**Background**

A builder of belt-grinding cells wants one robot arm for all its cells. Workers now hold flat metal parts to the belt by hand, in noise and dust. The builder needs a six-axis industrial robot arm with a pedestal and a gripper. The control cabinet is bought separately. It will take 1,500 arms a year.

**Goals**

- Carry 35 kg at the tool flange, gripper included, with a reach of 1,813 mm from the first axis to the wrist centre.
- Turn at 160°/s or more on the three main axes and 300°/s or more on the wrist axes, with light loads.
- Swing through at least 300° about the pedestal, and work close to it as well as at full reach.
- Return to a point within ±0.1 mm.
- Grip flat parts of up to 3 kg and 6 to 18 mm thick while the belt twists them with 6 N m, and keep hold of them if the air fails.
- Cost no more than €17,000 to make, pedestal and gripper included.

**Constraints**

- The arm must hold its pose when power fails. The main axes need hard stops at both ends that withstand their own drives. Stops may be replaced after a crash at speed.
- Grinding dust and splashes: IP54.
- Supply: 200 V three-phase, about 1 kW on average, and air at 6 bar. Power and signals enter at the foot through one connector.
- The tool face follows ISO 9409-1-50-4-M6.
- The arm stands on four M16 screws on a 300 mm square, as some cells bring their own stand. Its mounting face is 400 mm above the floor. The pedestal takes four M20 floor anchors on a 530 mm square and fits a 700 mm square.
- The arm, without its pedestal, is lowered into the cell on one hook of a 300 kg hoist.
- The maker machines bought castings and cuts gears. It has no gear grinder, and its boring tools stop at 100 mm diameter.

## Design

### What 35 kg at full reach asks of each axis

The shoulder stands 150 mm ahead of the first axis, and the lower arm is 790 mm long. The wrist centre lies 860 mm along and 150 mm above the elbow axis, so 873 mm from it: 150 + 790 + 873 = 1,813 mm. The flange is 100 mm further out.

Stretched level, the load asks 343 N × 1.763 m = 605 N m of J2. I estimate 950 N m more for the links and their drives.

| Axis | Gravity, N m | Motor × ratio × efficiency, N m | Rated, N m | Speed, °/s |
|---|---|---|---|---|
| J1 | none | 13.5 × 132 × 0.8 = 1,426 | 1,180 | 180 |
| J2 | about 1,550 | 13.5 × 156 × 0.8 = 1,685 | 1,600 | 180 |
| J3 | about 580 | 6 × 132 × 0.8 = 634 | 600 | 200 |
| J4 | 34 from the load | 2.4 × 74 × 0.7 = 124 | 120 | 350 |
| J5 | 34 from the load | 2 × 80 × 0.7 = 112 | 110 | 350 |
| J6 | none with a centred load | 2 × 80 × 0.7 = 112 | 63 | 400 |

The reducers limit J1, J2, J3 and J6. J1 could take a smaller motor, but the cost aim favours one 4 kW type for J1 and J2, and one 0.6 kW type for J5 and J6. Every motor has a spring-applied brake.

The J1 reducer's bearings take 4,000 N m of tilt. The stretched arm asks about 1,800 N m, which leaves the rest for acceleration.

### Where motors and leads go

| Choice | Alternative | Why it loses |
|---|---|---|
| J3 motor and reducer at the elbow | At the shoulder, with a push rod | The elbow drive's 17.2 kg costs J2 133 N m. But a rod linkage locks when its links line up, so it can't give J3 its 260° for work near the pedestal. |
| Leads through hollow J1, J3 and J4 | Loops outside these joints | At J4 the wrist motors' four leads would hang beside the grinding belts and follow ±200°, as the gripper's hose already must. |
| J5 and J6 motors in the forearm, with belts | Behind the elbow, with nested shafts | Two 1.8 kg motors near the wrist cost J3 about 24 N m. Nested shafts need two more bevel pairs, and cost more. |

J2 keeps its motor on the axis, because the harness passes beside the shoulder. J6 crosses J5 by a shaft and one bought mitre pair, so the controller must correct J6 when J5 moves.

### Spur gears without a gear grinder

A hollow joint puts its motor beside the axis, so J1, J3 and J4 each need a spur pair. I place these ahead of the reducers. The J1 pair has 0.12 mm of backlash at a wheel radius of 100 mm. After 33:1 that becomes 0.12 / 100 / 33 × 1,813 = 0.07 mm at the wrist. Finish-hobbed teeth are therefore good enough to try. They are cut in tempered 42CrMo4 and nitrided, with no quench to distort them.

### Iron up to the elbow, aluminium beyond

The forearm tube weighs 2.4 kg in aluminium. In ductile iron it would weigh 4 kg more, at 1.24 m from J2: 48 N m, all that J2 has left. So every casting from the elbow outward is A356.

The turret and lower arm hold the J2 stop pins, which press hardest on their seats, so they are ductile iron. The base's one pin sees less than half that force, and a thick pier of cheaper grey iron carries it.

| Pieces | Material | Process | What it asks of the shape |
|---|---|---|---|
| Base | grey iron | sand casting | draft, 3 mm of stock on machined faces |
| Turret, lower arm | ductile iron | cored sand casting | the same; large pilots ground |
| Elbow housing | A356 | cored sand casting | two gear rooms and a motor barrel in one piece |
| Hood, elbow cap, forearm tube, wrist body, tilting housing | A356 | gravity die casting; 1,500 a year carries the dies | draft, or a turned shape |
| Spur gears | 42CrMo4 | hobbing, nitriding | a ground bore to hob from |
| Pipes, wrist shafts, tool flange | C45 | turning | round steps |
| Stop pins | S355 | turning | left soft |
| Covers | 5052 sheet, 3 mm | laser | flat |
| Pedestal | S235 | laser, bending, welding | top faced after welding |
| Fingers | 6061 | milling | one step |

Pilots over 100 mm are beyond the boring tools. In iron they are ground. In the elbow housing and wrist body they are milled 0.04 mm larger. The forearm tube's is turned.

### Stops that bend before the castings break

Each main axis stops on soft steel pins, 28 mm across and 50 mm deep in their bores. Polyurethane sleeves soften the contact.

- **J1:** 2,950 N m / 0.16 m = 18.4 kN. At a lever of 36 mm this gives 308 MPa, against a yield of 345 MPa. The pins meet at ±171°, just past the ±170° range.
- **J2:** 3,750 N m / 0.135 m = 27.8 kN. At 22.5 mm this gives 290 MPa. With the rated 1,600 N m on top for gravity it is 39.6 kN, and the pin's skin yields. The whole section gives way at 56 kN.
- **J3:** 1,500 N m / 0.125 m = 12 kN, on a 15 mm steel striker screwed to the reducer's case. The pin sees about 225 MPa, or 315 MPa with the rated 600 N m on top for gravity.

After a crash at speed the bent pins are replaced.

### Leads, air and grit

One socket in a panel at the base takes power and signals. Thirteen leads and one air tube rise through the J1 pipe, whose polyethylene liner leaves 46.6 mm. The J3 and J4 pipes are one part used twice, with 28.6 mm free. Lip seals run on the pipes' hardened ends and keep grease in the gear rooms. The leads run whole from the socket, so covers, clamps and grommets close round them.

The wrist has no way through its middle. The gripper's air hose therefore hangs outside the forearm, in a loop that follows J4.

### Holding a flat part against the belt

A bought gripper presses with 500 N a jaw: 300 N from air and 200 N from a spring. Each finger carries two rubber pads, 72 mm apart. At a friction of 0.6 they bear 500 × 0.6 × 2 × 0.036 = 22 N m of twist. A torn hose leaves only the spring. One of 125 N a jaw would bear 5.4 N m, less than the belt's 6 N m. At 200 N a jaw it bears 200 × 0.6 × 2 × 0.036 = 8.6 N m, or 240 N against a weight of 29 N. The cylinder has to open against this spring, so the gripper is 57 mm high, where the weaker one would be 37 mm, and it is dearer.

### Building, lifting and service

1. Bolt the J1 reducer into the turret, and the turret to the base.
2. Fit the J1 pipe, draw in the harness, then add the J2 reducer, both main motors and the hood.
3. Bolt on the lower arm, then the elbow, built on the bench with both its drives.
4. Add the forearm tube, draw the upper leads through, and bolt on the wrist.
5. Lower the arm onto the pedestal's two locating pins and screw it down.
6. Fill the gear rooms, fit the gripper and master the axes with a two-pin gauge.

The arm hangs from one M16 eye bolt, good for 700 kg, in the elbow's top pad. The valve plate has an opening for it. For service, the connector panel comes 120 mm out with its leads attached.

### Check against the brief

| Target | Verdict |
|---|---|
| 35 kg at 1,813 mm | Not shown: with the load's centre at the flange face, J2 and J3 run at about 97% of their ratings on estimated weights. These must be summed from the model; any excess needs lighter links or larger reducers |
| 160 and 300°/s | Met: at least 180 and 350°/s, with light loads; J2's motor then turns at 30 × 156 = 4,680 of its 5,000 rpm |
| 300° swing | Met: 340° |
| Work close to the pedestal | J3 has 260° of travel; to be tested in the cell |
| ±0.1 mm | To be tested |
| 3 kg part, 6 to 18 mm thick, 6 N m, air failure | Thickness met: pads open to 20 mm and close to 4 mm. Grip depends on friction: at 0.6 they bear 22 N m with air and 8.6 N m without. Friction to be tested on wet, gritty parts; under about 0.5, twist and weight together need a stronger spring |
| €17,000 | Not costed: all pieces and the assembly must be priced before release; shared motors and pipes, hobbed gears and flat laser-cut covers serve it |
| Pose held without power | Brakes on all six axes; to be tested |
| Hard stops | J1 and J3 met: 308 and 315 MPa, against 345 MPa. J2 open: its pins' skin yields, at 413 MPa, when gravity adds to its peak; pins of 32 mm would see 277 MPa. Crash to be tested |
| IP54 | Gaskets and seals fitted; to be tested |
| 200 V, about 1 kW | Voltage met; average power to be tested |
| Air at 6 bar | Met: the gripper is rated for it |
| One connector | Met: one socket of size 24 |
| Tool face, M16 square, M20 anchors | Met: four M6 on a 50 mm circle, M16 on 300 mm, 22 mm holes on 530 mm |
| 400 mm high, 700 mm square | Met: 400 mm and 620 mm |
| 300 kg hoist, one hook | Met by estimate: about 252 kg; to be weighed before the first lift |

Weak spots that stay open:

- A 35 kg load centred more than 60 mm beyond the flange takes J3 over its continuous rating when stretched level. The buyer has yet to say where the loads centre; further out, J3 needs a larger reducer, and beyond about 150 mm a larger motor too.
- The leads in J4 twist by an estimated 480° a metre, against a rating of 540°. They need a twist test over J4's full range, and a longer free length if they fail it.
- The outside air hose can catch on the cell. It needs a holder that draws in its loop, which isn't in the model yet.

design.py (build123d, millimetres) builds the pieces and their assembly, and ends with product, the parts list, where each made piece names the folder of its shop programs. Its other words: bodies: what moves as one, the first standing still; joins: how the copies of a body hold; joints: a tree, each at 0 in the pose drawn; stops: copies that meet at the end of a range; couples: gears, screws, belts and cables; cables: drawn only; order: each copy with the way it comes from, and how far; show: about six seconds of the product at work; stands: false if it is held, hung or bolted down; mounted: what a wall, door or bench holds; in_place: wound, tied or threaded where it sits; carries: the load of its use; yearly: how many are made in a year; spec: the ratings, loads, sizes and flows of such a product; drives: what moves each axis; tools: tool points with their payload; unit: two parts of one bought reducer or screw. Part 1 of 5:

FILE: design.py
"""Six-axis industrial arm, 35 kg at 1,813 mm, on the pedestal of a belt-grinding cell."""

import math
from bisect import bisect
from functools import cache
from itertools import accumulate
from typing import NamedTuple

from build123d import *


# ---------------------------------------------------------------- axes and pose
# In every link x runs along the shoulder axis, y forward and z up.
PEDESTAL_H = 400
J2_Y, J2_Z = 150, 425  # shoulder, from J1 on the mounting face
ARM_L = 790
ELBOW_UP, FOREARM_L, FLANGE_L = 150, 860, 100
SWING, LEAN, DIP, NOD = 90, 48, 8, 28  # turret from the base's front, arm back, forearm down, tool down

BASE_AT = Pos(0, 0, PEDESTAL_H)
ARM_AT = BASE_AT * Pos(0, J2_Y, J2_Z) * Rot(LEAN, 0, 0)
ELBOW_AT = ARM_AT * Pos(0, 0, ARM_L) * Rot(-LEAN - DIP, 0, 0)
WRIST_AT = ELBOW_AT * Pos(0, FOREARM_L, ELBOW_UP)
HAND_AT = WRIST_AT * Rot(-NOD, 0, 0)

STOCK = 3  # on cast faces that are machined
DRAFT = 2
LEAD_IN = 0.6
EDGE_BREAK = 0.3  # on the open rims of the castings' machined faces and of the belt cover; the programs cut it, and it isn't drawn
PLAY, SNUG = 0.04, 0.02  # come off every spigot, and off those of motors and reducers; pilots are H7
BORED_TO, G7 = 100, 0.04
PITCH = {3: 0.5, 4: 0.7, 5: 0.8, 6: 1, 8: 1.25, 10: 1.5, 12: 1.75, 16: 2, 20: 2.5}
TAP_DRILL = {3: 2.5, 4: 3.3, 5: 4.2, 6: 5, 8: 6.8, 10: 8.5, 12: 10.2, 16: 14, 20: 17.5}
CLEAR = {3: 3.4, 4: 4.5, 5: 5.5, 6: 6.6, 8: 9, 10: 11, 12: 13.5, 16: 18}
HEAD = {3: (5.5, 2.5), 4: (7, 3), 5: (8.5, 4), 6: (10, 5), 8: (13, 6), 10: (16, 8), 12: (18, 10), 16: (24, 14)}  # ISO 4762: head, key
WASHER = {4: (9, 0.8), 5: (10, 1), 6: (12, 1.6)}  # captive, under heads that bear on aluminium or on a slot
PLUG_D, PLUG_PITCH, PLUG_L = 10, 1, 8  # taper plug DIN 906 of every grease outlet
PORT_POINT = 118  # the point of the long drills for the grease ports
GRIP = 0.5  # the rubber of every clamp, clip and grommet is so much narrower than its lead
DRILL_POINT = 140
CORD, GROOVE, RING_AT = 2.5, (2, 3.4), 3.6  # O-ring cord; its groove's depth and width, and on a spigot its distance from the seat
SIDES = {"+Z": ((1, 0, 0), (0, 0, 1)), "-Z": ((1, 0, 0), (0, 0, -1)), "+X": ((0, 1, 0), (1, 0, 0)),
         "-X": ((0, 1, 0), (-1, 0, 0)), "+Y": ((1, 0, 0), (0, 1, 0)), "-Y": ((1, 0, 0), (0, -1, 0))}


def facing(side, x=0, y=0, z=0):
    """The plane of a face that looks toward that side."""
    return Plane((x, y, z), x_dir=SIDES[side][0], z_dir=SIDES[side][1])


def polar(r, angle):
    return r * math.cos(math.radians(angle)), r * math.sin(math.radians(angle))


def circle_of(pcd, count, start=0):
    return [polar(pcd / 2, start + 360 * k / count) for k in range(count)]


def corners(u, v):
    return [(a * u / 2, b * v / 2) for a, b in ((1, 1), (-1, 1), (-1, -1), (1, -1))]


CENTRE = [(0, 0)]


# ---------------------------------------------------------------- machined features
class Pocket(NamedTuple):
    """A milled face, recess or bore. size: a diameter, or (length, width, corner radius)."""
    name: str
    face: Plane
    size: object
    depth: float = 0
    stock: float = 0  # metal that stands over the face
    cored: float = 0  # diameter that is open before
    kind: str = "plain"  # plain, fit (finished, with a lead-in) or face (an open flat)
    points: list = CENTRE


class Holes(NamedTuple):
    """Drilled holes; tapped ones have their thread's diameter and depth."""
    name: str
    face: Plane
    points: list
    d: float
    depth: float
    kind: str = "plain"  # plain, tap, ream or flat (a counterbore)
    through: bool = False
    stock: float = 0
    passage: float = 0  # a port with the plug's fine thread is drilled on to this depth

    @property
    def drill(self):
        return self.d - PLUG_PITCH if self.passage else {"tap": TAP_DRILL.get(self.d), "ream": self.d - 0.2}.get(self.kind, self.d)

    @property
    def drilled(self):
        """Depth of the drill's full diameter."""
        return self.passage or (self.depth if self.through else self.depth + {"tap": 3 * PITCH.get(self.d, 0), "ream": 0.5}.get(self.kind, 0))


def grease_port(face, passage, tapped=PLUG_L + 4, d=PLUG_D):
    """A port with the plug's fine thread."""
    return Holes("grease port", face, CENTRE, d, tapped, "tap", stock=2, passage=passage)


def zero_hole(face):
    """Each axis has two, one on each link; a two-pin gauge enters both when the axis stands at zero."""
    return Holes("mastering pin", face, CENTRE, 4, 6, "ream", stock=2)


def spun(points, at=Plane.XY):
    """The solid of revolution of (radius, height) points about a plane's normal."""
    return Solid.revolve(Face(Wire.make_polygon([(r, 0, z) for r, z in points])), 360, Axis.Z).moved(at.location)


def rod(d, z0, z1, at=Plane.XY):
    return Solid.make_cylinder(d / 2, z1 - z0, at.offset(z0))


def shifted(face, u, v):
    return Plane(face.from_local_coords((u, v)), x_dir=face.x_dir, z_dir=face.z_dir)


def slab(length, width, radius, at=Plane.XY):
    """A rectangle with round corners, as a face."""
    with BuildSketch() as outline:
        if 2 * radius < width:
            RectangleRounded(length, width, radius)
        else:
            SlotOverall(length, width)
    return outline.face().moved(at.location)


def egg(r0, r1, length, at=Plane.XY):
    """Two circles, length apart along the plane's x, and their tangents, as a face."""
    turn = math.degrees(math.acos((r0 - r1) / length))
    (a, b), (c, d) = polar(r0, turn), polar(r1, turn)
    c += length
    edges = [Edge.make_three_point_arc((a, b), (-r0, 0), (a, -b)), Edge.make_line((a, -b), (c, -d)),
             Edge.make_three_point_arc((c, -d), (length + r1, 0), (c, d)), Edge.make_line((c, d), (a, b))]
    return Face(Wire(edges)).moved(at.location)


def outline(points, at=Plane.XY):
    return Face(Wire.make_polygon(points)).moved(at.location)


def roof(side, pull, low, high, draft=DRAFT, reach=500):
    """The room between two cast faces, at low and high along side, that close in from the parting by the draft."""
    way, up = Vector(SIDES[side][1]), Vector(SIDES[pull][1])
    half = (high - low) / 2
    tip = min(half / math.tan(math.radians(draft)) - 1, reach)
    lean = tip * math.tan(math.radians(draft))
    points = [(low, 0), (low + lean, -tip), (high - lean, -tip), (high, 0), (high - lean, tip), (low + lean, tip)]
    across = way.cross(up) * 2 * reach
    return Solid.extrude(Face(Wire.make_polygon([way * a + up * b - across for a, b in points])), across * 2)


def removed(cut):
    """The solids that a feature takes away."""
    top = cut.stock + 0.01
    if isinstance(cut, Holes):
        r, core = cut.d / 2, cut.drill / 2
        point = 0 if cut.through or cut.kind == "flat" else core / math.tan(math.radians((PORT_POINT if cut.passage else DRILL_POINT) / 2))
        section = [(0, top), (r, top), (r, -cut.depth)]
        section += [(core, -cut.depth), (core, -cut.drilled)] if cut.drilled > cut.depth else []
        tool = spun(section + [(0, -cut.drilled - point)])
    elif isinstance(cut.size, tuple):
        tool = Solid.extrude(slab(*cut.size, Plane.XY.offset(-cut.depth)), (0, 0, cut.depth + top))
    elif cut.kind == "fit":
        r = cut.size / 2
        tool = spun([(0, top), (r + LEAD_IN + top, top), (r, -LEAD_IN), (r, -cut.depth), (0, -cut.depth)])
    else:
        tool = rod(cut.size, -cut.depth, top)
    return [tool.moved(shifted(cut.face, *p).location) for p in cut.points]


def machine(cuts):
    """Cuts the features into the part that is being built."""
    for cut in cuts:
        add(removed(cut), mode=Mode.SUBTRACT)


# ---------------------------------------------------------------- sculpted bodies
def section(x, y0, y1, z0, z1, n, mid, slope, side):
    """The outline across X at x: y0 to y1 wide at height mid, z0 to z1 high, n how full. Both halves lean in from mid by slope."""
    y, half, edges = (y0 + y1) / 2, (y1 - y0) / 2, []
    for high in (z1 - mid, z0 - mid):
        lean = min(slope * abs(high), 0.6 * half)
        turns = [k * math.pi / 400 for k in range(401)]
        rise = [abs(math.sin(t)) ** (2 / n) if 0 < k < 400 else 0 for k, t in enumerate(turns)]
        fine = [Vector(x, y + (half - lean * r) * math.copysign(abs(math.cos(t)) ** (2 / n), math.cos(t)), mid + high * r) for t, r in zip(turns, rise)]
        run = [0, *accumulate((b - a).length for a, b in zip(fine, fine[1:]))]
        spots = [(bisect(run, s := run[-1] * k / 12) - 1, s) for k in range(1, 12)]
        points = [fine[0], *(fine[i] + (fine[i + 1] - fine[i]) * ((s - run[i]) / (run[i + 1] - run[i])) for i, s in spots), fine[-1]]
        ways = [Vector(0, -lean, way * high).normalized() * (run[-1] / 12) for way in (1, -1)]
        edges.append(Edge.make_spline(points, ways, parameters=list(range(13)), scale=False))
    return Wire([edges[0], Edge.make_line((x, y0, mid), (x, y1, mid))] if side else edges)


def domed(row, depth):
    """Rows that close a body's start with a dome."""
    x, y0, y1, z0, z1, n = row
    y = (y0 + y1) / 2
    return [(x + depth * (1 - math.sqrt(1 - f * f)), y + (y0 - y) * f, y + (y1 - y) * f, z0 * f, z1 * f, n)
            for f in (0.12, 0.2, 0.3, 0.4, 0.5, 0.6, 0.7, 0.8, 0.87, 0.93, 0.97, 0.99, 1)]


def even(rows):
    """Rows at even steps, on curves that pass through the given ones and never overshoot them."""
    steps = [math.hypot(b[0] - a[0], max(abs(v - u) for u, v in zip(a[1:5], b[1:5]))) for a, b in zip(rows, rows[1:])]
    rates = [[(v - u) / h for u, v in zip(a, b)] for a, b, h in zip(rows, rows[1:], steps)]
    slopes = [rates[0], *([2 * p * q / (p + q) if p * q > 0 else 0 for p, q in zip(a, b)] for a, b in zip(rates, rates[1:])), rates[-1]]
    out, count = [], min(max(round(sum(steps) / 20), 16), 32)
    for i in range(count):
        s, k = i * sum(steps) / (count - 1), 0
        while k < len(steps) - 1 and s > steps[k]:
            s, k = s - steps[k], k + 1
        t, h = s / steps[k], steps[k]
        out.append([(1 + 2 * t) * (1 - t) ** 2 * a + t * (1 - t) ** 2 * h * p + t * t * (3 - 2 * t) * b + t * t * (t - 1) * h * q
                    for a, b, p, q in zip(rows[k], rows[k + 1], slopes[k], slopes[k + 1])])
    return out


def body(rows, at, dome=0, half=False):
    """A smooth solid along the plane's X through rows (x, y0, y1, z0, z1, n), drafted from the plane; half: only what lies over it."""
    rows = even(domed(rows[0], dome) + rows[1:] if dome else rows)
    near = [(rows[max(k - 1, 0)], rows[min(k + 1, len(rows) - 1)]) for k in range(len(rows))]
    steep = [min(math.hypot(1, max(abs(b[1] - a[1]), abs(b[2] - a[2])) / (b[0] - a[0])), 4) for a, b in near]
    tips = [1.5 * half * (1 - 2 * k / (len(rows) - 1)) for k in range(len(rows))]  # a half's ends lean in too
    return Solid.make_loft([section(*r, 0, math.tan(math.radians(DRAFT)) * s, half).rotate(Axis((r[0], 0, 0), (0, 1, 0)), tip).moved(at.location)
                            for r, s, tip in zip(rows, steep, tips)])


def blend(shape, radius):
    """Adds a shape to the casting that is being built, with a fillet all along the seam."""
    add(shape)
    fillet(edges(Select.NEW), radius)


# ---------------------------------------------------------------- sizes of bought drives
class Motor(NamedTuple):
    """AC servo motor; its flange lies on z = 0 and its shaft points to +z."""
    flange: float
    plate: float
    pcd: float
    screw: int
    pilot: float
    shaft: float
    reach: float
    key: float
    end_screw: int
    stator: float
    brake: float
    encoder: float
    plug: object  # the power socket looks toward the shaft (1) or sideways (0), or lies beside the encoder's (None)

    @property
    def bolts(self):
        return circle_of(self.pcd, 4, 45)

    @property
    def length(self):
        return self.stator + self.brake + self.encoder

    @property
    def swing(self):
        """Diameter over the flange's clipped corners."""
        return self.pcd + HEAD[self.screw][0] + 6

    @property
    def sockets(self):
        """Mouth and direction of the power-and-brake socket, and of the encoder socket."""
        if self.plug is None:
            return [((0.35 * self.flange + 8, v, 6 - self.length), (1, 0, 0)) for v in (11, -11)]
        return [((0.6 * self.flange, 0, self.plug * self.brake * 0.4 - self.stator - self.brake / 2), (0, 0, self.plug) if self.plug else (1, 0, 0)),
                ((0.35 * self.flange + 12, 0, self.encoder / 2 - self.length), (1, 0, 0))]


MAIN_MOTOR = Motor(130, 14, 145, 8, 110, 24, 40, 8, 8, 160, 50, 36, 1)
J3_MOTOR = Motor(100, 12, 115, 6, 80, 16, 34, 5, 5, 100, 35, 28, 0)
J4_MOTOR = Motor(80, 9, 90, 5, 70, 16, 30, 5, 5, 80, 35, 25, 0)
WRIST_MOTOR = Motor(60, 8, 70, 4, 50, 14, 30, 5, 0, 84, 30, 22, None)
PILOT_L, SHOULDER_L = 7, 8  # a motor's spigot, and the shaft's shoulder that its pinion bears on


class Cycloid(NamedTuple):
    """Two-stage cycloidal reducer; its case seats on z = 0 and its output looks to +z."""
    od: float
    flange: float
    body: float
    pcd: float
    count: int
    screw: int
    spigot: float
    sunk: float
    carrier: float
    length: float
    out_pcd: float
    out_count: int
    out_screw: int
    sleeve: float
    bore: float
    ratio: float
    ring: float  # bore of the O-ring in the output face; inside it lies the recess in which the grease arrives

    @property
    def bolts(self):
        return circle_of(self.pcd, self.count, 180 / self.count)

    @property
    def out_bolts(self):
        return circle_of(self.out_pcd, self.out_count, 180 / self.out_count)

    @property
    def dowel(self):
        return [(self.out_pcd / 2, 0)]

    @property
    def drain(self):
        """Radius at which the grease passes the output face."""
        return self.ring / 2 - DRAIN_D


J1_RV = Cycloid(262, 70, 256, 236, 12, 10, 212, 10, 196, 76, 150, 9, 12, 80, 63, 33, 124)
J2_RV = Cycloid(226, 24, 184, 204, 16, 10, 176, 34, 156, 49, 124, 12, 12, 42, 9, 156, 96)
J3_RV = Cycloid(208, 22, 172, 189, 16, 8, 160, 14, 140, 53, 96, 9, 10, 56, 43, 33, 72)
RV_PILOT = 4  # the carrier enters its link so far
DOWEL_D, DOWEL_L = 8, 20
DRAIN_D = 8  # grease goes in on the motor's side of a reducer, and out through the link on its other side; at J1 it goes the other way


class Wave(NamedTuple):
    """Hollow strain wave unit, to its catalogue sizes; its flange seats on z = 0 and its output looks to +z."""
    od: float
    flange: float
    pcd: float
    screw: int
    body: float
    sunk: float
    out_z: float
    length: float
    bore: float
    shaft: float
    out_d: float
    out_pcd: float
    out_count: int
    out_screw: int
    in_d: float
    in_pcd: float
    in_screw: int
    ratio: float

    @property
    def bolts(self):
        return circle_of(self.pcd, 12, 15)

    @property
    def out_bolts(self):
        return circle_of(self.out_pcd, self.out_count, 180 / self.out_count)

    @property
    def dowel(self):
        return [(self.out_pcd / 2, 0)]

    @property
    def in_bolts(self):
        return circle_of(self.in_pcd, 6)

    @property
    def in_z(self):
        return self.out_z + 1 - self.length


J4_WAVE = Wave(175, 14, 158, 6, 140, 40, 30, 79, 46, 55, 118, 88, 12, 6, 64, 55, 4, 50)
J5_WAVE = Wave(147, 11, 132, 5, 115, 32.5, 25, 65.5, 36, 44, 97, 72, 12, 5, 54, 45, 4, 80)
J6_WAVE = Wave(115, 9, 102, 4, 90, 27.5, 21, 55.5, 29, 35, 76, 50, 8, 5, 42, 35.5, 3, 80)
WAVE_PILOT, WAVE_DOWEL, SMALL_DOWEL = 3, (5, 12), (6, 12)
SHANK_DEEP, HEAD_DEEP = 6, 7  # these pins bottom in a blind hole, and another over their head traps them


class Stage(NamedTuple):
    """A spur pair: the wheel is screwed to a reducer's input, the pinion keyed on a motor."""
    module: float
    wheel: int
    pinion: int
    width: float
    bore: float
    hub: float
    pcd: float
    screw: int

    @property
    def centres(self):
        return self.module * (self.wheel + self.pinion) / 2

    @property
    def bolts(self):
        return circle_of(self.pcd, 6)


J1_STAGE = Stage(2, 100, 25, 20, 64, 100, 84, 6)
J3_STAGE = Stage(1.5, 96, 24, 16, 44, 76, 62, 5)
J4_STAGE = Stage(1.5, 62, 42, 15, 46, J4_WAVE.in_d, J4_WAVE.in_pcd, J4_WAVE.in_screw)
GEAR_PILOT, BACKLASH = 3, 0.06


class Pipe(NamedTuple):
    """Cable pipe with a flange and an O-ring at its foot, and the lip seal that runs on its hardened and ground far end."""
    d: float
    bore: float
    length: float
    flange: float
    thick: float
    pcd: float
    screw: int
    seal: float
    seal_w: float
    clamp_bolts: list = []  # threads in the flange for a clamp of the leads

    @property
    def bolts(self):
        return circle_of(self.pcd, 4)

    @property
    def nose(self):
        """Where the lead-in for the seal's lip begins."""
        return self.length - NOSE_DROP / math.tan(math.radians(NOSE_ANGLE))

    @property
    def groove(self):
        """Diameter, from and to."""
        return self.d - 2 * GROOVE[0], RING_AT - GROOVE[1] / 2, RING_AT + GROOVE[1] / 2


NOSE_DROP, NOSE_ANGLE = 2, 20  # lead-in to DIN 3760
J1_PIPE = Pipe(60, 50, 168, 92, 8, 76, 6, 80, 8)
ARM_PIPE = Pipe(40, 32, 158, 68, 6, 55, 5, 62, 7, circle_of(55, 2, 45))  # J3 and J4
LINER_T, LINER_PLAY, FLARE_R, FLARE = 1.5, 0.4, 1.2, 2  # a polyethylene liner keeps the leads off the steel of every pipe

# ---------------------------------------------------------------- hard stops of J1 and J3
# At J1 a pin in the turret meets one in the base; at J3 a striker on the reducer's case meets one in the lower arm.
# The pins are soft steel, and the weak link: they bear the drive's peak, and in a hit at speed they bend and are replaced.
STOP_PIN, STOP_SEAT, STOP_L = 28, 50, 46  # diameter; length in the bore, and out of it
STOP_TIP, STOP_TIP_L, STOP_TAPER, STOP_SLEEVE = 22, 22, 5, 28  # on each axis one tip wears a polyurethane sleeve
STOP_GROOVE, STOP_GROOVE_W, STOP_SCREW_Z = 25, 9, -30  # a set screw in this groove keeps the pin
STOP_SCREW, STOP_SCREW_L = 8, 16
STOP_BOSS_R, STOP_BOSS_DEEP = 30, STOP_SEAT + 8  # the iron round a bore
J1_STOP_R, J1_STOP_ANGLE = 160, 140  # the base's pin; with J1 at zero the turret's lies opposite
J3_STOP_R, STRIKER_ANGLE, J3_OVERRUN = 125, 45, 1  # the striker's middle lies so far above the forearm's direction; it is met so far past the range
J3_RANGE = (-80, 180)  # against the lower arm; with J2's travel the forearm reaches the rated -185 to 273 degrees from level


def stop_screw_face(seat, out):
    """Across the set screw of a pin, so far from the pin's axis along the seat's x."""
    return Plane(seat.from_local_coords((out, 0, STOP_SCREW_Z)), x_dir=seat.z_dir, z_dir=seat.x_dir)


def stop_bore(seat):
    return Pocket("stop pin bore", seat, STOP_PIN, STOP_SEAT, kind="fit")


def stop_thread(seat, out):
    return Holes("stop pin's set screw", stop_screw_face(seat, out), CENTRE, STOP_SCREW, out - STOP_PIN / 2 + 1, "tap", True)


# ---------------------------------------------------------------- base
FOOT_W, FOOT_H, FOOT_R, ANCHORS = 343, 20, 20, corners(300, 300)
PIN_HOLES = corners(252, 316)  # two of them locate the base on its pedestal
LEDGE_L, LEDGE_Z = 224, 34  # the foot is higher between its corners
DECK_Z, DECK_T, BASE_WALL = 150, 26, 9
BASE_LOW, BASE_HIGH = (164, 104), (135, 60)  # the pyramid's octagon: to a flat, and half that flat
BOX_X, BOX_W, BOX_H, BOX_BACK = -240, 224, 188, -166
WINDOW = (168, 128, 14)
PANEL_FACE = facing("-X", BOX_X, 0, 94)
PANEL_BOLTS = corners(190, 150) + [(0, 75), (0, -75), (95, 0), (-95, 0)]
KNOB_X, KNOB_D, KNOB_Z = (118, 172), 42, (118, 160)
BASE_STOP = Plane((*polar(J1_STOP_R, J1_STOP_ANGLE), DECK_Z), x_dir=polar(1, J1_STOP_ANGLE), z_dir=(0, 0, 1))
PIER = (76, 80, 24)  # carries the stop pin
J1_OUT = Plane((0, 0, DECK_Z - RV_PILOT), x_dir=(0, -1, 0), z_dir=(0, 0, 1))
DECK_UNDER = facing("-Z", z=DECK_Z - DECK_T)
EARTH_FACE, EARTH_WALL = facing("-Y", -196, -BOX_W / 2 + 3, 66), 12
J1_WAY = polar(J1_RV.drain, 56.5)  # the grease comes here between two output screws, and rises through the reducer
J1_WAY_AT = J1_OUT.from_local_coords(J1_WAY)
J1_INLET, J1_INLET_D = facing("-Y", J1_WAY_AT.X, -136, 135), 12
CEILING = facing("-Z", z=DECK_Z - DECK_T - STOCK)
BASE_HOLES = [grease_port(J1_INLET, J1_WAY_AT.Y - J1_INLET.origin.Y, d=J1_INLET_D), zero_hole(facing("+X", KNOB_X[1] + 10, 0, 140)), stop_thread(BASE_STOP, STOP_BOSS_R)]
BASE_CUTS = [
    Pocket("mounting face", facing("-Z", -36), (540, 400, 28), stock=STOCK, kind="face"),
    Pocket("screw seats under the deck", DECK_UNDER, J1_RV.out_pcd + 24, stock=STOCK, cored=J1_PIPE.d - 8),
    Pocket("deck", facing("+Z", -8, 0, DECK_Z), (296, 296, 50), stock=11, cored=J1_PIPE.d - 8),
    Pocket("J1 output pilot", facing("+Z", z=DECK_Z), J1_RV.carrier, RV_PILOT, cored=J1_PIPE.d - 8, kind="fit"),
    Pocket("pipe bore", DECK_UNDER, J1_PIPE.d, DECK_T - RV_PILOT + 1, cored=J1_PIPE.d - 8, kind="fit"),
    Pocket("anchor seats", facing("+Z", z=FOOT_H), 40, stock=STOCK + 1, points=ANCHORS),
    Pocket("stop pin seat", BASE_STOP, PIER[1] + 2, stock=STOCK),
    stop_bore(BASE_STOP),
    Holes("pin holes", facing("-Z"), PIN_HOLES, 8, FOOT_H + STOCK, "ream", True),
    Holes("anchor holes", facing("-Z"), ANCHORS, CLEAR[16], FOOT_H + STOCK, through=True),
    Pocket("place of the gate", facing("-Z", 0, FOOT_W / 2 + 14), (90, 30, 10), FOOT_H + STOCK, STOCK),
    Holes("J1 output screws", J1_OUT, J1_RV.out_bolts, CLEAR[J1_RV.out_screw], DECK_T - RV_PILOT, through=True),
    Holes("diamond pin", J1_OUT, J1_RV.dowel, DOWEL_D, DOWEL_L / 2, "ream"),
    Holes("grease way", J1_OUT, [J1_WAY], DRAIN_D, J1_OUT.origin.Z - J1_INLET.origin.Z + 2),
    Holes("pipe screws", DECK_UNDER, J1_PIPE.bolts, J1_PIPE.screw, 14, "tap"),
    Pocket("panel face", PANEL_FACE, (350, 260, 28), stock=6, kind="face"),
    Holes("panel screws", PANEL_FACE, PANEL_BOLTS, 5, 10, "tap"),
    Pocket("earth seat", EARTH_FACE, 40, stock=6),
    Pocket("nipple seat", J1_INLET, 20, stock=6),
    Holes("earth stud", EARTH_FACE, CENTRE, 6, EARTH_WALL + 2, "tap", True),
]


def octagon(flat, half, z, radius=16):
    with BuildSketch() as plan:
        Polygon((flat, -half), (flat, half), (half, flat), (-half, flat), (-flat, half), (-flat, -half), (-half, -flat), (half, -flat), align=None)
        fillet(plan.vertices(), radius)
    return plan.face().moved(Pos(0, 0, z))


def box_profile(inset):
    """Side view of the connector box, whose roof falls toward the turret."""
    return outline([(BOX_X - 20, -20), (-60, -20), (-60, DECK_Z - inset), (BOX_BACK - inset / 3, DECK_Z - inset),
                    (BOX_X + 14 - inset / 3, BOX_H - inset), (BOX_X - 20, BOX_H - inset)], Plane.XZ)


def stop_knob():
    with BuildPart() as knob:
        extrude(slab(KNOB_X[1] - KNOB_X[0] + 8, KNOB_D, 12, facing("+Z", sum(KNOB_X) / 2 + 7, 0, KNOB_Z[0])), KNOB_Z[1] - KNOB_Z[0], taper=DRAFT)
        fillet(knob.faces().sort_by(Axis.Z)[-1].edges(), 5)
    return knob.part


def pyramid():
    return loft([octagon(*BASE_LOW, FOOT_H), octagon(*BASE_HIGH, DECK_Z + STOCK)], ruled=True, mode=Mode.PRIVATE)


def stop_pier():
    """Rises from the foot to the deck, blended into the pyramid."""
    with BuildPart() as pier:
        extrude(slab(*PIER, shifted(BASE_STOP, STOP_BOSS_R - PIER[0] / 2, 0).offset(FOOT_H - DECK_Z)), DECK_Z + STOCK - FOOT_H, taper=1.1)
        blend(pyramid(), 5)
    return pier.part


def foot_ledge():
    """Runs across under the pyramid, and shows at two sides of the foot."""
    with BuildPart() as ledge:
        rise = LEDGE_Z - FOOT_H
        loft([slab(LEDGE_L, FOOT_W - 2, 2, Plane.XY.offset(FOOT_H - 2)), slab(LEDGE_L - 2 * rise, FOOT_W - 4, 2, Plane.XY.offset(LEDGE_Z))], ruled=True)
    return ledge.part


@cache
def base_outside():
    with BuildPart() as box:
        extrude(slab(130, BOX_W + 2, 14, facing("+Z", BOX_X - 5.5 + 65, 0, -STOCK)), BOX_H + 10, taper=1.1)
        extrude(box_profile(0), BOX_W, both=True, mode=Mode.INTERSECT)
    with BuildPart() as tunnel:
        extrude(slab(120, 252, 24, facing("+Z", -105, 0, 0)), DECK_Z - 8, taper=3)
        fillet(tunnel.faces().sort_by(Axis.Z)[-1].edges(), 14)
    with BuildPart() as base:
        extrude(slab(FOOT_W, FOOT_W, FOOT_R, Plane.XY.offset(-STOCK)), FOOT_H + 2 * STOCK, taper=DRAFT)
        fillet(base.faces().sort_by(Axis.Z)[-1].edges(), 3)
        blend(pyramid(), 5)
        add(stop_knob())
        blend(tunnel.part, 8)
        blend(box.part, 3)
        add([foot_ledge(), foot_ledge().rotate(Axis.Z, 90)])
        add(stop_pier())
    return base.part


@cache
def base_room():
    ceiling = CEILING.origin.Z
    with BuildPart() as box:
        extrude(slab(140, 2 * (-EARTH_FACE.origin.Y - EARTH_WALL), 12, facing("+Z", BOX_X + 16 + 70, 0, 10)), BOX_H)
        extrude(box_profile(12), BOX_W, both=True, mode=Mode.INTERSECT)
        with Locations((-50, 0, ceiling + 50)):
            Box(2 * (-50 - BOX_BACK) - 20, BOX_W, 100, mode=Mode.SUBTRACT)
        fillet(box.faces().sort_by(Axis.Z)[0].edges(), 4)
    with BuildPart() as room:
        loft([octagon(BASE_LOW[0] - 15, BASE_LOW[1] - 12, -STOCK), octagon(BASE_HIGH[0] - BASE_WALL + 7, BASE_HIGH[1] + 6, ceiling)], ruled=True)
        fillet(room.faces().sort_by(Axis.Z)[-1].edges(), 10)
        add(box.part)
        extrude(slab(*WINDOW, PANEL_FACE.offset(-20)), 32)
        add(rod(J1_PIPE.d - 8, ceiling - 1, DECK_Z + STOCK + 1))
        add(rod(2 * STOP_BOSS_R, -STOP_BOSS_DEEP, 0, BASE_STOP), mode=Mode.SUBTRACT)
    return room.part


def make_base():
    with BuildPart() as base:
        add(base_outside())
        add(base_room(), mode=Mode.SUBTRACT)
        machine(BASE_CUTS + BASE_HOLES)
    return base.part


# ---------------------------------------------------------------- turret
TURRET_Z = DECK_Z - RV_PILOT + J1_RV.length
TABLE_R, TABLE_LOW, TABLE_Z, GEAR_ROOF = 166, 272, 296, 276
J1_MOTOR_ANGLE = 196
J1_MOTOR_AT = polar(J1_STAGE.centres, J1_MOTOR_ANGLE)
WALL_X, WALL_R = (54, 115), J2_RV.od / 2
LUG_Y, LUG_D = -157, 48
TURRET_STOP = facing("-Z", *polar(J1_STOP_R, J1_STOP_ANGLE - 180 + SWING), TURRET_Z)
SHELF, SHELF_AT, BUTTRESS_TOP = (104, 250, 20), (84, 154), facing("+Z", 104, -18, 372)
HOOD_SEAT = facing("+Z", 68, J2_Y, J2_Z + WALL_R - 10)
HOOD_BOLTS = [(0, 28), (0, -28)]
# The J2 buffers are soft steel pins with polyurethane sleeves, and the weak link: they bear the drive's peak.
# In a hit at full speed and load both bend, stay hooked behind each other, and are replaced.
BUFFER_D, BUFFER_PIN, BUFFER_L, BUFFER_SEAT, BUFFER_R = 30, 28, 34, 50, 135
BUFFER_TIP, BUFFER_TIP_L, BUFFER_TAPER = 25, 24, 3  # the tip wears the sleeve
BUFFER_FLOOR, BUFFER_WALL = 8, 16  # iron under a seat, and round it
BUFFER_BOSS = (BUFFER_PIN + 2 * BUFFER_WALL, BUFFER_SEAT + BUFFER_FLOOR)
RECESS_BOSS_D = 57  # round the far ends of the turret's seats, whose mouths lie in its solid wall
J2_RANGE = (-100, 160)
BUFFERS = [polar(BUFFER_R, 90 + way * ((J2_RANGE[1] - J2_RANGE[0]) / 2 + 13.5)) for way in (1, -1)]  # met just past the range
J1_SEAT = facing("-Z", z=TURRET_Z)
TABLE = facing("+Z", z=TABLE_Z)
SPOT_FACE = TABLE.offset(-2)
J1_MOTOR_FACE = facing("+Z", *J1_MOTOR_AT, TABLE_Z - 1)
J2_SEAT = facing("+X", WALL_X[1], J2_Y, J2_Z)
J2_MOTOR_FACE = facing("-X", WALL_X[0], J2_Y, J2_Z)
ENTRY, ENTRY_H, ENTRY_BOLTS = (124, 80, 30), 16, [(0, 52), (0, -52)]  # a cable entry shuts the pipe's mouth
J1_OUTLET = shifted(SPOT_FACE, -16, -90)  # in the roof of the gear room, so that the air leaves first
J2_GREASE = [(0, 76)]  # inlet, under the axis
LEVEL_SLANT = 20  # the level plug's hole passes behind the reducer's spigot
J2_LEVEL = Plane((87, J2_Y - 98.5, J2_Z + 45), x_dir=(0, 0, 1), z_dir=polar(1, LEVEL_SLANT - 90))  # vent and level plug, at three quarters of the gear room's height
LEVEL_SEAT = Pocket("seat of the level plug", J2_LEVEL, 16, stock=13)  # its hole enters the wall at a slant, so it starts on a spot face
BUFFER_BACK, BUFFER_BOLTS = facing("-X", WALL_X[1] - BUFFER_BOSS[1], J2_Y, J2_Z), [(u, -v) for u, v in BUFFERS]
TURRET_HOLES = [zero_hole(facing("+Y", 0, TABLE_R - 0.5, TABLE_LOW + 12)), zero_hole(facing("+Y", WALL_X[0] + 18, J2_Y + WALL_R, J2_Z)),
                grease_port(J1_OUTLET, J1_OUTLET.origin.Z - GEAR_ROOF + STOCK + 2), grease_port(J2_LEVEL, 35),
                Holes("buffer screws", BUFFER_BACK, BUFFER_BOLTS, CLEAR[6], BUFFER_FLOOR, through=True), stop_thread(TURRET_STOP, STOP_BOSS_R)]


def buffer_bores(face, points):
    return Pocket("buffer bores", face, BUFFER_PIN, BUFFER_SEAT, kind="fit", points=points)


TURRET_CUTS = [
    Pocket("J1 seat", J1_SEAT, 420, stock=STOCK, cored=J1_RV.spigot - 6, kind="face"),
    Pocket("J1 pilot", J1_SEAT, J1_RV.spigot, J1_RV.sunk + 2, cored=J1_RV.spigot - 6, kind="fit"),
    Pocket("gear room", J1_SEAT.offset(-J1_RV.sunk - 2), J1_RV.spigot - 3, GEAR_ROOF - STOCK - TURRET_Z - J1_RV.sunk - 2, cored=J1_RV.spigot - 8),
    Pocket("seal face", facing("-Z", z=GEAR_ROOF), J1_PIPE.seal + 16, stock=STOCK, cored=J1_PIPE.d + 4),
    Pocket("seal seat", facing("-Z", z=GEAR_ROOF), J1_PIPE.seal, J1_PIPE.seal_w, cored=J1_PIPE.d + 4, kind="fit"),
    Pocket("place of the gate", facing("-Z", SHELF_AT[0], SHELF_AT[1] + SHELF[1] / 2 + 14, TABLE_LOW - 8), (110, 32, 10), 36),
    Holes("J1 case screws", J1_SEAT, J1_RV.bolts, J1_RV.screw, 15.5, "tap"),
    Pocket("J1 motor face", J1_MOTOR_FACE, (MAIN_MOTOR.flange + 4, MAIN_MOTOR.flange + 4, 14), stock=STOCK + 1),
    Pocket("J1 motor pilot", J1_MOTOR_FACE, MAIN_MOTOR.pilot, PILOT_L + 1, kind="fit"),
    Pocket("pinion room", J1_MOTOR_FACE.offset(-PILOT_L - 1), 60, 40),
    Holes("J1 motor screws", J1_MOTOR_FACE, MAIN_MOTOR.bolts, MAIN_MOTOR.screw, 13, "tap"),
    stop_bore(TURRET_STOP),
    Pocket("seat of the cable entry", SPOT_FACE, (ENTRY[1] + 4, ENTRY[0] + 4, ENTRY[2]), stock=2, cored=J1_PIPE.d + 4),
    Holes("entry screws", SPOT_FACE, ENTRY_BOLTS, 5, 10, "tap"),
    Pocket("seat of the J1 outlet", J1_OUTLET, 20, stock=2),
    Pocket("hood seat", HOOD_SEAT, (120, 140, 12), stock=12, points=[(-44, 0)]),
    Holes("hood screws", HOOD_SEAT, HOOD_BOLTS + CENTRE, 8, 15, "tap"),
    Pocket("J2 seat", J2_SEAT, J2_RV.od + 4, stock=9, cored=J2_RV.spigot - 6),
    Pocket("J2 pilot", J2_SEAT, J2_RV.spigot, J2_RV.sunk + 2, cored=J2_RV.spigot - 6, kind="fit"),
    Pocket("buffer seats", J2_SEAT, BUFFER_D + 12, stock=14, points=BUFFERS),
    Holes("J2 case screws", J2_SEAT, J2_RV.bolts, J2_RV.screw, 19, "tap"),
    buffer_bores(J2_SEAT, BUFFERS),
    Pocket("J2 motor face", J2_MOTOR_FACE, MAIN_MOTOR.swing + 4, stock=9, cored=MAIN_MOTOR.pilot - 6),
    Pocket("J2 motor pilot", J2_MOTOR_FACE, MAIN_MOTOR.pilot, WALL_X[1] - WALL_X[0] - J2_RV.sunk - 2, cored=MAIN_MOTOR.pilot - 6, kind="fit"),
    Holes("J2 motor screws", J2_MOTOR_FACE, MAIN_MOTOR.bolts, MAIN_MOTOR.screw, 13, "tap"),
    Holes("grease inlet", J2_MOTOR_FACE, J2_GREASE, 6, WALL_X[1] - WALL_X[0] - J2_RV.sunk - 2, "tap", True),
    LEVEL_SEAT,
]


@cache
def turret_outside():
    with BuildPart() as wall:
        with BuildSketch(Plane.YZ.offset(WALL_X[0] - 10)):
            with BuildLine():
                front, rear = polar(WALL_R, 3), polar(WALL_R, 152)
                arc = ThreePointArc((J2_Y + front[0], J2_Z + front[1]), (J2_Y, J2_Z + WALL_R), (J2_Y + rear[0], J2_Z + rear[1]))
                Polyline(arc @ 1, (J2_Y - 207, TABLE_LOW + 4), (J2_Y + WALL_R + 8, TABLE_LOW + 4), arc @ 0)
            make_face()
        extrude(amount=WALL_X[1] - WALL_X[0] + 22)
        add(roof("+X", "+Z", WALL_X[0] - 9, WALL_X[1] + 9, 1.3).moved(Pos(0, 0, TABLE_LOW)), mode=Mode.INTERSECT)
        fillet(wall.faces().sort_by(Axis.X)[0].edges().sort_by(Axis.Z)[1:], 14)
        loft([slab(84, 100, 36, facing("+Z", 108, -28, TABLE_Z - 12)), slab(44, 34, 14, BUTTRESS_TOP)], ruled=True)
    table = facing("+Z", z=TABLE_LOW)
    with BuildPart() as turret:
        add(spun([(0, TURRET_Z - STOCK), (J1_RV.od / 2 + 2, TURRET_Z - STOCK), (J1_RV.od / 2 + 5, TURRET_Z + 10), (TABLE_R - 6, TABLE_LOW - 12),
                  (TABLE_R - 1, TABLE_LOW - 8), (TABLE_R, TABLE_LOW), (TABLE_R - 1, TABLE_Z - 2), (TABLE_R - 3, TABLE_Z), (0, TABLE_Z)]))
        extrude(slab(*SHELF, shifted(table, *SHELF_AT)), TABLE_Z - TABLE_LOW, taper=DRAFT)  # shelf under the shoulder
        blend(wall.part, 4)
        loft([slab(100, 244, 20, shifted(table, *SHELF_AT)), slab(60, 70, 20, facing("+Z", 66, 68, TURRET_Z + 4))], ruled=True)
        extrude(slab(144, 146, 18, shifted(table, *J1_MOTOR_AT)), TABLE_Z + 2 - TABLE_LOW, taper=DRAFT)  # motor pad
        loft([slab(140, 142, 22, shifted(table, *J1_MOTOR_AT)), slab(84, 84, 36, facing("+Z", *J1_MOTOR_AT, TURRET_Z + 10))], ruled=True)
        add(spun([(0, TURRET_Z - STOCK), (LUG_D / 2 - 3, TURRET_Z - STOCK), (LUG_D / 2, TURRET_Z + 4), (LUG_D / 2 + 2, TABLE_LOW),
                  (LUG_D / 2 + 1, TABLE_Z - 6), (0, TABLE_Z - 6)], facing("+Z", 0, LUG_Y)))  # rear lug
        add(spun([(0, TURRET_Z - STOCK), (STOP_BOSS_R - 2, TURRET_Z - STOCK), (STOP_BOSS_R, TABLE_LOW), (0, TABLE_LOW)],
                 facing("+Z", TURRET_STOP.origin.X, TURRET_STOP.origin.Y)))  # boss of the stop pin
    return turret.part


def wall_recess():
    """Takes the heavy place out of the wall's foot, on the motors' side."""
    with BuildPart() as recess:
        with BuildSketch(Plane.YZ.offset(WALL_X[0] - 14)) as window:
            Polygon((-20, TABLE_Z + 8), (J2_Y + 96, TABLE_Z + 8), (J2_Y + 94, J2_Z - 20), (34, J2_Z - 20), align=None)
            with Locations((J2_Y, J2_Z)):
                Circle(J2_RV.spigot / 2 + 12, mode=Mode.SUBTRACT)
            fillet(window.vertices(), 8)
        extrude(amount=42)
        fillet(recess.faces().sort_by(Axis.X)[-1].edges(), 5)
        add([rod(RECESS_BOSS_D, -BUFFER_BOSS[1], 0, shifted(J2_SEAT, *p)) for p in BUFFERS], mode=Mode.SUBTRACT)
    return recess.part


@cache
def turret_room():
    with BuildPart() as room:
        add(spun([(0, TURRET_Z - STOCK), (J1_RV.spigot / 2 - 3, TURRET_Z - STOCK), (J1_RV.spigot / 2 - 4, GEAR_ROOF - STOCK),
                  (J1_PIPE.d / 2 + 2, GEAR_ROOF - STOCK), (J1_PIPE.d / 2 + 2, TABLE_Z + 1), (0, TABLE_Z + 1)]))
        add(rod(J2_RV.spigot - 6, -J2_RV.sunk + 1, 14, J2_SEAT))
        add(rod(MAIN_MOTOR.pilot - 6, -40, 10, J2_MOTOR_FACE))
        add(wall_recess())
    return room.part


def make_turret():
    with BuildPart() as turret:
        add(turret_outside())
        add(turret_room(), mode=Mode.SUBTRACT)
        machine(TURRET_CUTS + TURRET_HOLES)
    return turret.part


# ---------------------------------------------------------------- motor hood
HOOD_LOW, HOOD_TONGUE = 362, 12
HOOD_ROWS = [(-214, -128, 238, -206, 206, 6), (-150, -128, 238, -207, 207, 6), (-85, -126, 238, -208, 208, 6),
             (-35, -96, 232, -208, 208, 5), (15, -14, 220, -187, 187, 5), (54, 66, 214, -177, 177, 5)]
HOOD_ROOM = [(-208, -122, 232, -200, 200, 6), (-150, -122, 232, -201, 201, 6), (-85, -119, 232, -202, 202, 6),
             (-35, -88, 226, -201, 201, 5), (15, -3, 214, -180, 180, 5), (48, 66, 208, -171, 171, 5)]
HUMP_ROWS = [(-80, -104, 100, -188, 188, 5), (-68, -120, 116, -206, 206, 5), (-48, -116, 122, -214, 214, 5), (-22, -90, 124, -209, 209, 5),
             (4, -42, 126, -193, 193, 5), (26, 26, 128, -168, 168, 5)]  # a hump over the harness
HUMP_ROOM = [(-76, -98, 94, -182, 182, 5), (-65, -113, 110, -200, 200, 5), (-48, -109, 116, -208, 208, 5), (-25, -85, 118, -203, 203, 5),
             (0, -39, 120, -188, 188, 5), (21, 28, 122, -164, 164, 5)]
HOOD_EDGE = [(-178, HOOD_LOW - 10), (-166, 420), (-144, 468), (-120, 503), (18, 503), (38, HOOD_SEAT.origin.Z - STOCK), (120, HOOD_SEAT.origin.Z - STOCK)]
HOOD_TOP = HOOD_SEAT.offset(HOOD_TONGUE)
HOOD_CUTS = [
    Pocket("seat", facing("-Z", *HOOD_SEAT.origin), (52, 176, 10), stock=STOCK),
    Pocket("screw seats", HOOD_TOP, 22, stock=STOCK + 1, points=HOOD_BOLTS + CENTRE),
    Holes("screws", HOOD_TOP, HOOD_BOLTS + CENTRE, CLEAR[8], HOOD_TONGUE, through=True),
]


def hood_tongue():
    with BuildPart() as tongue:
        extrude(slab(46, 84, 8, shifted(HOOD_SEAT, -8, 0).offset(-STOCK)), HOOD_TONGUE + 2 * STOCK, taper=3)
    return tongue.part


@cache
def hood_outside():
    with BuildPart() as hood:
        add(body(HOOD_ROWS, Plane.XY.offset(HOOD_LOW), dome=31, half=True))
        add(body(HUMP_ROWS, Plane.XY.offset(HOOD_LOW), half=True))
    return hood.part


@cache
def hood_room():
    with BuildPart() as room:
        for rows, dome in ((HOOD_ROOM, 27), (HUMP_ROOM, 0)):
            add(body([(*r[:3], r[3] - 1, r[4] + 1, r[5]) for r in rows], Plane.XY.offset(HOOD_LOW - 1), dome=dome, half=True))
        extrude(slab(60, 130, 8, shifted(HOOD_SEAT, -14, 0).offset(-STOCK)), 30, taper=-10, mode=Mode.SUBTRACT)  # root of the tongue
    return room.part


def hood_opening():
    with BuildPart() as opening:
        with BuildSketch(Plane.XZ):
            with BuildLine():
                Spline(HOOD_EDGE[:4])
                Polyline(*HOOD_EDGE[3:], (HOOD_EDGE[-1][0], HOOD_EDGE[0][1]), HOOD_EDGE[0])
            make_face()
        extrude(amount=300, both=True)
    return opening.part


@cache
def hood_casting():
    with BuildPart() as hood:
        add(hood_outside())
        add(hood_room(), mode=Mode.SUBTRACT)
        add(hood_opening(), mode=Mode.SUBTRACT)
        add(hood_tongue())
    return hood.part


def make_motor_hood():
    with BuildPart() as hood:
        add(hood_casting())
        machine(HOOD_CUTS)
    return hood.part


# ---------------------------------------------------------------- lower arm
ALONG_ARM = Plane((0, 0, 0), x_dir=(0, 0, 1), z_dir=(0, 1, 0))
ARM_ROWS = [(-40, 184, 246, -80, 80, 4), (15, 174, 260, -104, 104, 4), (95, 169, 268, -99, 99, 4), (180, 172, 292, -83, 83, 3.8),
            (330, 178, 297, -68, 68, 3.5), (450, 173, 288, -64, 64, 3.5), (550, 161, 270, -65, 65, 3.5), (640, 146, 244, -73, 73, 3.8),
            (710, 133, 216, -85, 85, 4), (770, 128, 198, -90, 90, 4), (825, 134, 186, -68, 68, 4)]
ARM_ROOM = [(50, 194, 246, -80, 80, 4), (115, 181, 262, -87, 87, 4), (180, 179, 284, -76, 76, 3.8), (330, 185, 290, -61, 61, 3.5),
            (450, 180, 281, -57, 57, 3.5), (550, 168, 262, -58, 58, 3.5), (640, 153, 236, -66, 66, 3.8), (700, 146, 206, -75, 75, 4),
            (750, 150, 186, -68, 68, 4)]
FLANK_ROWS = [(20, 186, 226, -92, 92, 6), (95, 179, 236, -103, 103, 6), (180, 181, 248, -87, 87, 6), (330, 188, 254, -72, 72, 6), (450, 183, 246, -68, 68, 6),
              (550, 171, 230, -69, 69, 6), (640, 156, 210, -76, 76, 6), (715, 146, 184, -78, 78, 6)]  # a flat band stands out along the front and the rear

class Hub(NamedTuple):
    """An end of the lower arm: it is bolted to a reducer from inside, through a mouth that a cover shuts."""
    z: float
    rv: Cycloid
    face: float  # x of the face toward the reducer
    seat: float  # x of the screws' seat
    rim: float  # x of the cover's seat
    r: float
    mouth: float
    drain: float  # angle of the grease outlet, between two screws

    @property
    def outlet(self):
        way = self.output.from_local_coords(polar(1, self.drain)) - self.output.origin
        return Plane(Vector((self.face + RV_PILOT + self.seat) / 2, 0, self.z) + way * self.r, x_dir=(1, 0, 0), z_dir=way)

    @property
    def output(self):
        return facing("-X", self.face + RV_PILOT, 0, self.z)

    @property
    def seat_face(self):
        return facing("+X", self.seat, 0, self.z)

    @property
    def cover_face(self):
        return facing("+X", self.rim, 0, self.z)

    @property
    def cover_d(self):
        return self.mouth + 26

    @property
    def cover_bolts(self):
        return circle_of(self.mouth + 13, 6)


J3_X = 68  # the J3 reducer's seat on the elbow housing
SHOULDER_HUB = Hub(0, J2_RV, WALL_X[1] + J2_RV.length - RV_PILOT, 184, 272, 113, 152, 90)
ELBOW_HUB = Hub(ARM_L, J3_RV, J3_X + J3_RV.length - RV_PILOT, 139, 212, 100, 120, 320)
HUB_HOLE = ARM_PIPE.d
SHOULDER_FACE, ARM_BUFFER = facing("-X", SHOULDER_HUB.face), [polar(BUFFER_R, -90 - sum(J2_RANGE) / 2)]
EAR = shifted(SHOULDER_FACE, *ARM_BUFFER[0])
EAR_SCREW, EAR_SCREW_DEEP = facing("-Y", *(EAR.origin + Vector(BUFFER_SEAT - 10, -BUFFER_PIN / 2))), 22  # where a set screw bears on the arm's buffer
CLAMP_FACES, CLAMP_BOLTS = [facing("+X", 290, -32, 152), facing("+X", 270, -32, 590)], [(19, 0), (-19, 0)]
NOSE_OUT, DATUM_X = 116, SHOULDER_HUB.face + 24
NOSE_FACE = facing("-Y", 144, -NOSE_OUT, ARM_L + 6)  # its thread is left free for the user's fittings
ARM_STOP = shifted(facing("-X", 140, 0, ARM_L), *polar(J3_STOP_R, 180 - STRIKER_ANGLE - sum(J3_RANGE) / 2))  # in mid range the striker lies opposite
STOP_PAD, STOP_RIB = 44, (28, 20, 68)  # a rib lies round the pin, and runs to the front wall: its radii and length
STOP_THREAD_OUT = STOP_GROOVE / 2 + STOP_SCREW_L + 6  # from here out to the front wall the set screw's hole is plain
ARM_HOLES = [Holes("nose thread", NOSE_FACE, CENTRE, 12, 14, "tap"), zero_hole(shifted(NOSE_FACE, -13, 0)), zero_hole(facing("+Y", DATUM_X, NOSE_OUT)),
             *[grease_port(hub.outlet, hub.r - hub.rv.drain) for hub in (SHOULDER_HUB, ELBOW_HUB)],
             Holes("buffer's set screw", EAR_SCREW.offset(EAR_SCREW_DEEP), CENTRE, 8, EAR_SCREW_DEEP + 1, "tap", True),
             Holes("way to the set screw", stop_screw_face(ARM_STOP, STOP_RIB[2]), CENTRE, CLEAR[10], STOP_RIB[2] - STOP_THREAD_OUT, stock=2), stop_thread(ARM_STOP, STOP_THREAD_OUT)]


def hub_cuts(hub, name):
    rv, inner, thick = hub.rv, facing("-X", hub.face, 0, hub.z), hub.seat - hub.face - RV_PILOT
    return [
        Pocket(f"{name} face", inner, 340, stock=8, kind="face"),
        Pocket(f"{name} pilot", inner, rv.carrier, RV_PILOT, cored=HUB_HOLE - 8, kind="fit"),
        Holes(f"{name} screws", hub.output, rv.out_bolts, CLEAR[rv.out_screw], thick + STOCK, through=True),
        Holes(f"{name} diamond pin", hub.output, rv.dowel, DOWEL_D, DOWEL_L / 2, "ream"),
        Holes(f"{name} grease drain", hub.output, [polar(rv.drain, hub.drain)], DRAIN_D, thick / 2 + 4),
        Pocket(f"{name} cover face", hub.cover_face, hub.cover_d + 10, stock=8, cored=hub.mouth),
        Pocket(f"{name} screw seat", hub.seat_face, hub.mouth - 5, stock=STOCK, cored=HUB_HOLE - 8),
        Pocket(f"{name} bore", hub.seat_face, HUB_HOLE, thick + 1, cored=HUB_HOLE - 8, kind="fit"),
        Holes(f"{name} cover screws", hub.cover_face, hub.cover_bolts, 5, 9, "tap"),
    ]


ARM_CUTS = hub_cuts(SHOULDER_HUB, "J2") + hub_cuts(ELBOW_HUB, "J3") + [
    Holes("pipe screws", ELBOW_HUB.seat_face, ARM_PIPE.bolts, ARM_PIPE.screw, 11.5, "tap"),
    buffer_bores(SHOULDER_FACE, ARM_BUFFER),
    Pocket("stop pin seat", ARM_STOP, (STOP_PAD + 24, STOP_PAD + 2, 12), stock=10),
    stop_bore(ARM_STOP),
    *[Pocket("clamp pad", face, (96, 50, 12), stock=7) for face in CLAMP_FACES],
    *[Holes("clamp screws", face, CLAMP_BOLTS, 6, 10, "tap") for face in CLAMP_FACES],
]


def arm_boss(x0, x1, z, wide, out, front, corner=7):
    """A boss that stands so far from the arm's parting toward its rear, and toward its front."""
    with BuildPart() as boss:
        foot = slab(x1 - x0, wide, corner, facing("-Y", (x0 + x1) / 2, 0, z))
        extrude(foot, out, taper=DRAFT)
        if front:
            extrude(foot, -front, taper=DRAFT)
    return boss.part


def buffer_ear():
    """Lies round the buffer's seat, and widens toward the parting."""
    x, y, z = EAR.origin
    with BuildPart() as ear:
        extrude(egg(BUFFER_BOSS[0] / 2 + 3, BUFFER_BOSS[0] / 2, -y, Plane((x - 6, 0, z), x_dir=(0, -1, 0), z_dir=(1, 0, 0))), 44, dir=(1, 0, 0))
        add(roof("+X", "+Y", x - 5, x + 36, 1.5), mode=Mode.INTERSECT)
    return ear.part


def hub_dome(hub, r, lip, low, high, heel=0):
    """A drum about a hub's axis, from low to high over its face, whose far end rounds in to the lip."""
    with BuildPart() as dome:
        with BuildSketch(Plane.XZ):
            with BuildLine():
                Polyline((lip, high), (0, high), (0, low), (r - heel, low))
                if heel:
                    CenterArc((r - heel, low + heel), heel, -90, 90)
                Bezier((r, low + heel), (r, (low + high) / 2), (r, high - (r - lip)), (lip, high))
            make_face()
        revolve()
    return dome.part.moved(facing("+X", hub.face, 0, hub.z).location)


def hub_outside(hub):
    return hub_dome(hub, hub.r, hub.cover_d / 2 - 2, -8, hub.rim - hub.face + 8) & roof("+X", "+Y", hub.face - 6, hub.rim + 6, 1.5)


@cache
def arm_outside():
    with BuildPart() as arm:
        add(body(ARM_ROWS, ALONG_ARM))
        blend(hub_outside(ELBOW_HUB), 5)
        for face in CLAMP_FACES:
            blend(arm_boss(face.origin.X - 44, face.origin.X + 6, face.origin.Z, 38, 64, 8), 3)
        blend(arm_boss(NOSE_FACE.origin.X - 24, NOSE_FACE.origin.X + 26, NOSE_FACE.origin.Z, 40, NOSE_OUT, 0, 16), 5)
        blend(hub_outside(SHOULDER_HUB), 14)
        add(body(FLANK_ROWS, ALONG_ARM))
        add(buffer_ear())
        x, y, z = ARM_STOP.origin
        add(arm_boss(x - STOCK - 1, x + 16, z, STOP_PAD, STOP_PAD / 2 - y, STOP_PAD / 2 + y))  # pad of the stop pin
        add([spun([(0, -12), (20, -12), (18, 0), (0, 0)], facing(side, DATUM_X, way * NOSE_OUT)) for side, way in (("+Y", 1), ("-Y", -1))])  # datum pads
    return arm.part


@cache
def arm_room():
    with BuildPart() as room:
        add(body(ARM_ROOM, ALONG_ARM))
        for hub in (SHOULDER_HUB, ELBOW_HUB):
            floor, long, axis = hub.seat + STOCK - hub.face, hub.rim - hub.face, facing("+X", hub.face, 0, hub.z)
            add([hub_dome(hub, hub.r - 9, hub.mouth / 2 - 2, floor, long - 11, 5), rod(hub.mouth, floor + 1, long + 8, axis), rod(HUB_HOLE - 8, -8, long, axis)])
        bosses = [(EAR, *BUFFER_BOSS), (shifted(CLAMP_FACES[0], *CLAMP_BOLTS[0]), 16, 19)]  # keep a seat and a thread blind
        add([rod(d, -deep, 0, at) for at, d, deep in bosses], mode=Mode.SUBTRACT)
        extrude(egg(*STOP_RIB, ARM_STOP), STOP_BOSS_DEEP, dir=(1, 0, 0), mode=Mode.SUBTRACT)
    return room.part


def make_lower_arm():
    with BuildPart() as arm:
        add(arm_outside())
        add(arm_room(), mode=Mode.SUBTRACT)
        machine(ARM_CUTS + ARM_HOLES)
    return arm.part


# ---------------------------------------------------------------- elbow housing and its cap
BARREL_X, BARREL_R, BARREL_WALL = -139, (90, 82), 7  # the mouth; radii round the axis and round the motor
BAND_X, BAND_R = -74, (107, 94)
PAD, PAD_BOLTS = facing("+Z", 3, -8, 118), corners(76, 70)
# With the lower arm 3 degrees forward and the forearm level, a thread in the pad lies plumb over the arm's centre of gravity, 0.7 m above it.
# There the arm hangs level from one eye bolt DIN 580 M16 (700 kg), which comes out once the base is bolted down.
LIFTING_AT, LIFTING_THREAD = (30, 0), (16, 30)
RECESS = (66, 158, 10)
NECK_ROWS = [(80, -60, 84, -52, 52, 3), (150, -62, 110, -54, 54, 3), (200, -36, 118, -56, 56, 3), (245, 18, 136, -60, 60, 3), (280, 74, 150, -56, 56, 3)]
NECK_ROOM = [(122, -54, 92, -45, 45, 3), (150, -53, 101, -46, 46, 3), (195, -29, 108, -47, 47, 3), (225, 5, 96, -47, 47, 3), (244, 34, 78, -36, 36, 3)]
DRUM_Y = (218, 300)  # the J4 gear drum
DRUM_ROWS = [(210, 68, 56), (250, 82, 58), (280, 91, 59), (308, 92, 59)]  # y; radii round the axis and round the motor
J3_ROOF, J4_ROOF = 10, 232  # floors of the two gear rooms
J3_SEAT = facing("+X", J3_X)
J3_MOTOR_FACE = facing("-X", -10, J3_STAGE.centres)
J4_SEAT = facing("+Y", 0, DRUM_Y[1], ELBOW_UP)
J4_MOTOR_FACE = facing("-Y", 0, DRUM_Y[0], ELBOW_UP + J4_STAGE.centres)
MOUTH = facing("-X", BARREL_X)
CAP_SPOKES = [(0, 80, 118), (0, 80, -118), *[(J3_STAGE.centres, 76, angle) for angle in (0, 96, -96)]]  # centre, radius, angle
CAP_BOLTS = [(u + polar(r, angle)[0], polar(r, angle)[1]) for u, r, angle in CAP_SPOKES]
POST_FACE, POST_L = facing("-X", J3_MOTOR_FACE.origin.X, -36, -15), 50  # a post holds the clip of the J3 motor's leads
GROMMET_FACE, GROMMET_D = facing("+Z", -108, 0, 87), 36
REAR_FACE, J3_GREASE, PURGE_PORT = facing("-Y", 0, -101), [(40, 22)], [(-58, 22)]  # grease inlet, and purge air for the barrel
DRUM_FACE, J4_GREASE = facing("-Y", 0, DRUM_Y[0], ELBOW_UP), [(44, 10), (-44, 10)]  # inlet and outlet
J4_OUTLET = shifted(DRUM_FACE, *J4_GREASE[1])
ZERO_FLAT = facing("-Y", 48, 3 - BAND_R[0])  # the mastering gauge of J3 lies on it
ELBOW_HOLES = [grease_port(J4_OUTLET, J4_ROOF + STOCK + 2 - DRUM_Y[0]), zero_hole(facing("-Y", 56, ZERO_FLAT.origin.Y, NOSE_FACE.origin.Z - ARM_L)),
               zero_hole(facing("+X", DRUM_ROWS[-1][1] + 0.5, DRUM_Y[1] - 10, ELBOW_UP))]
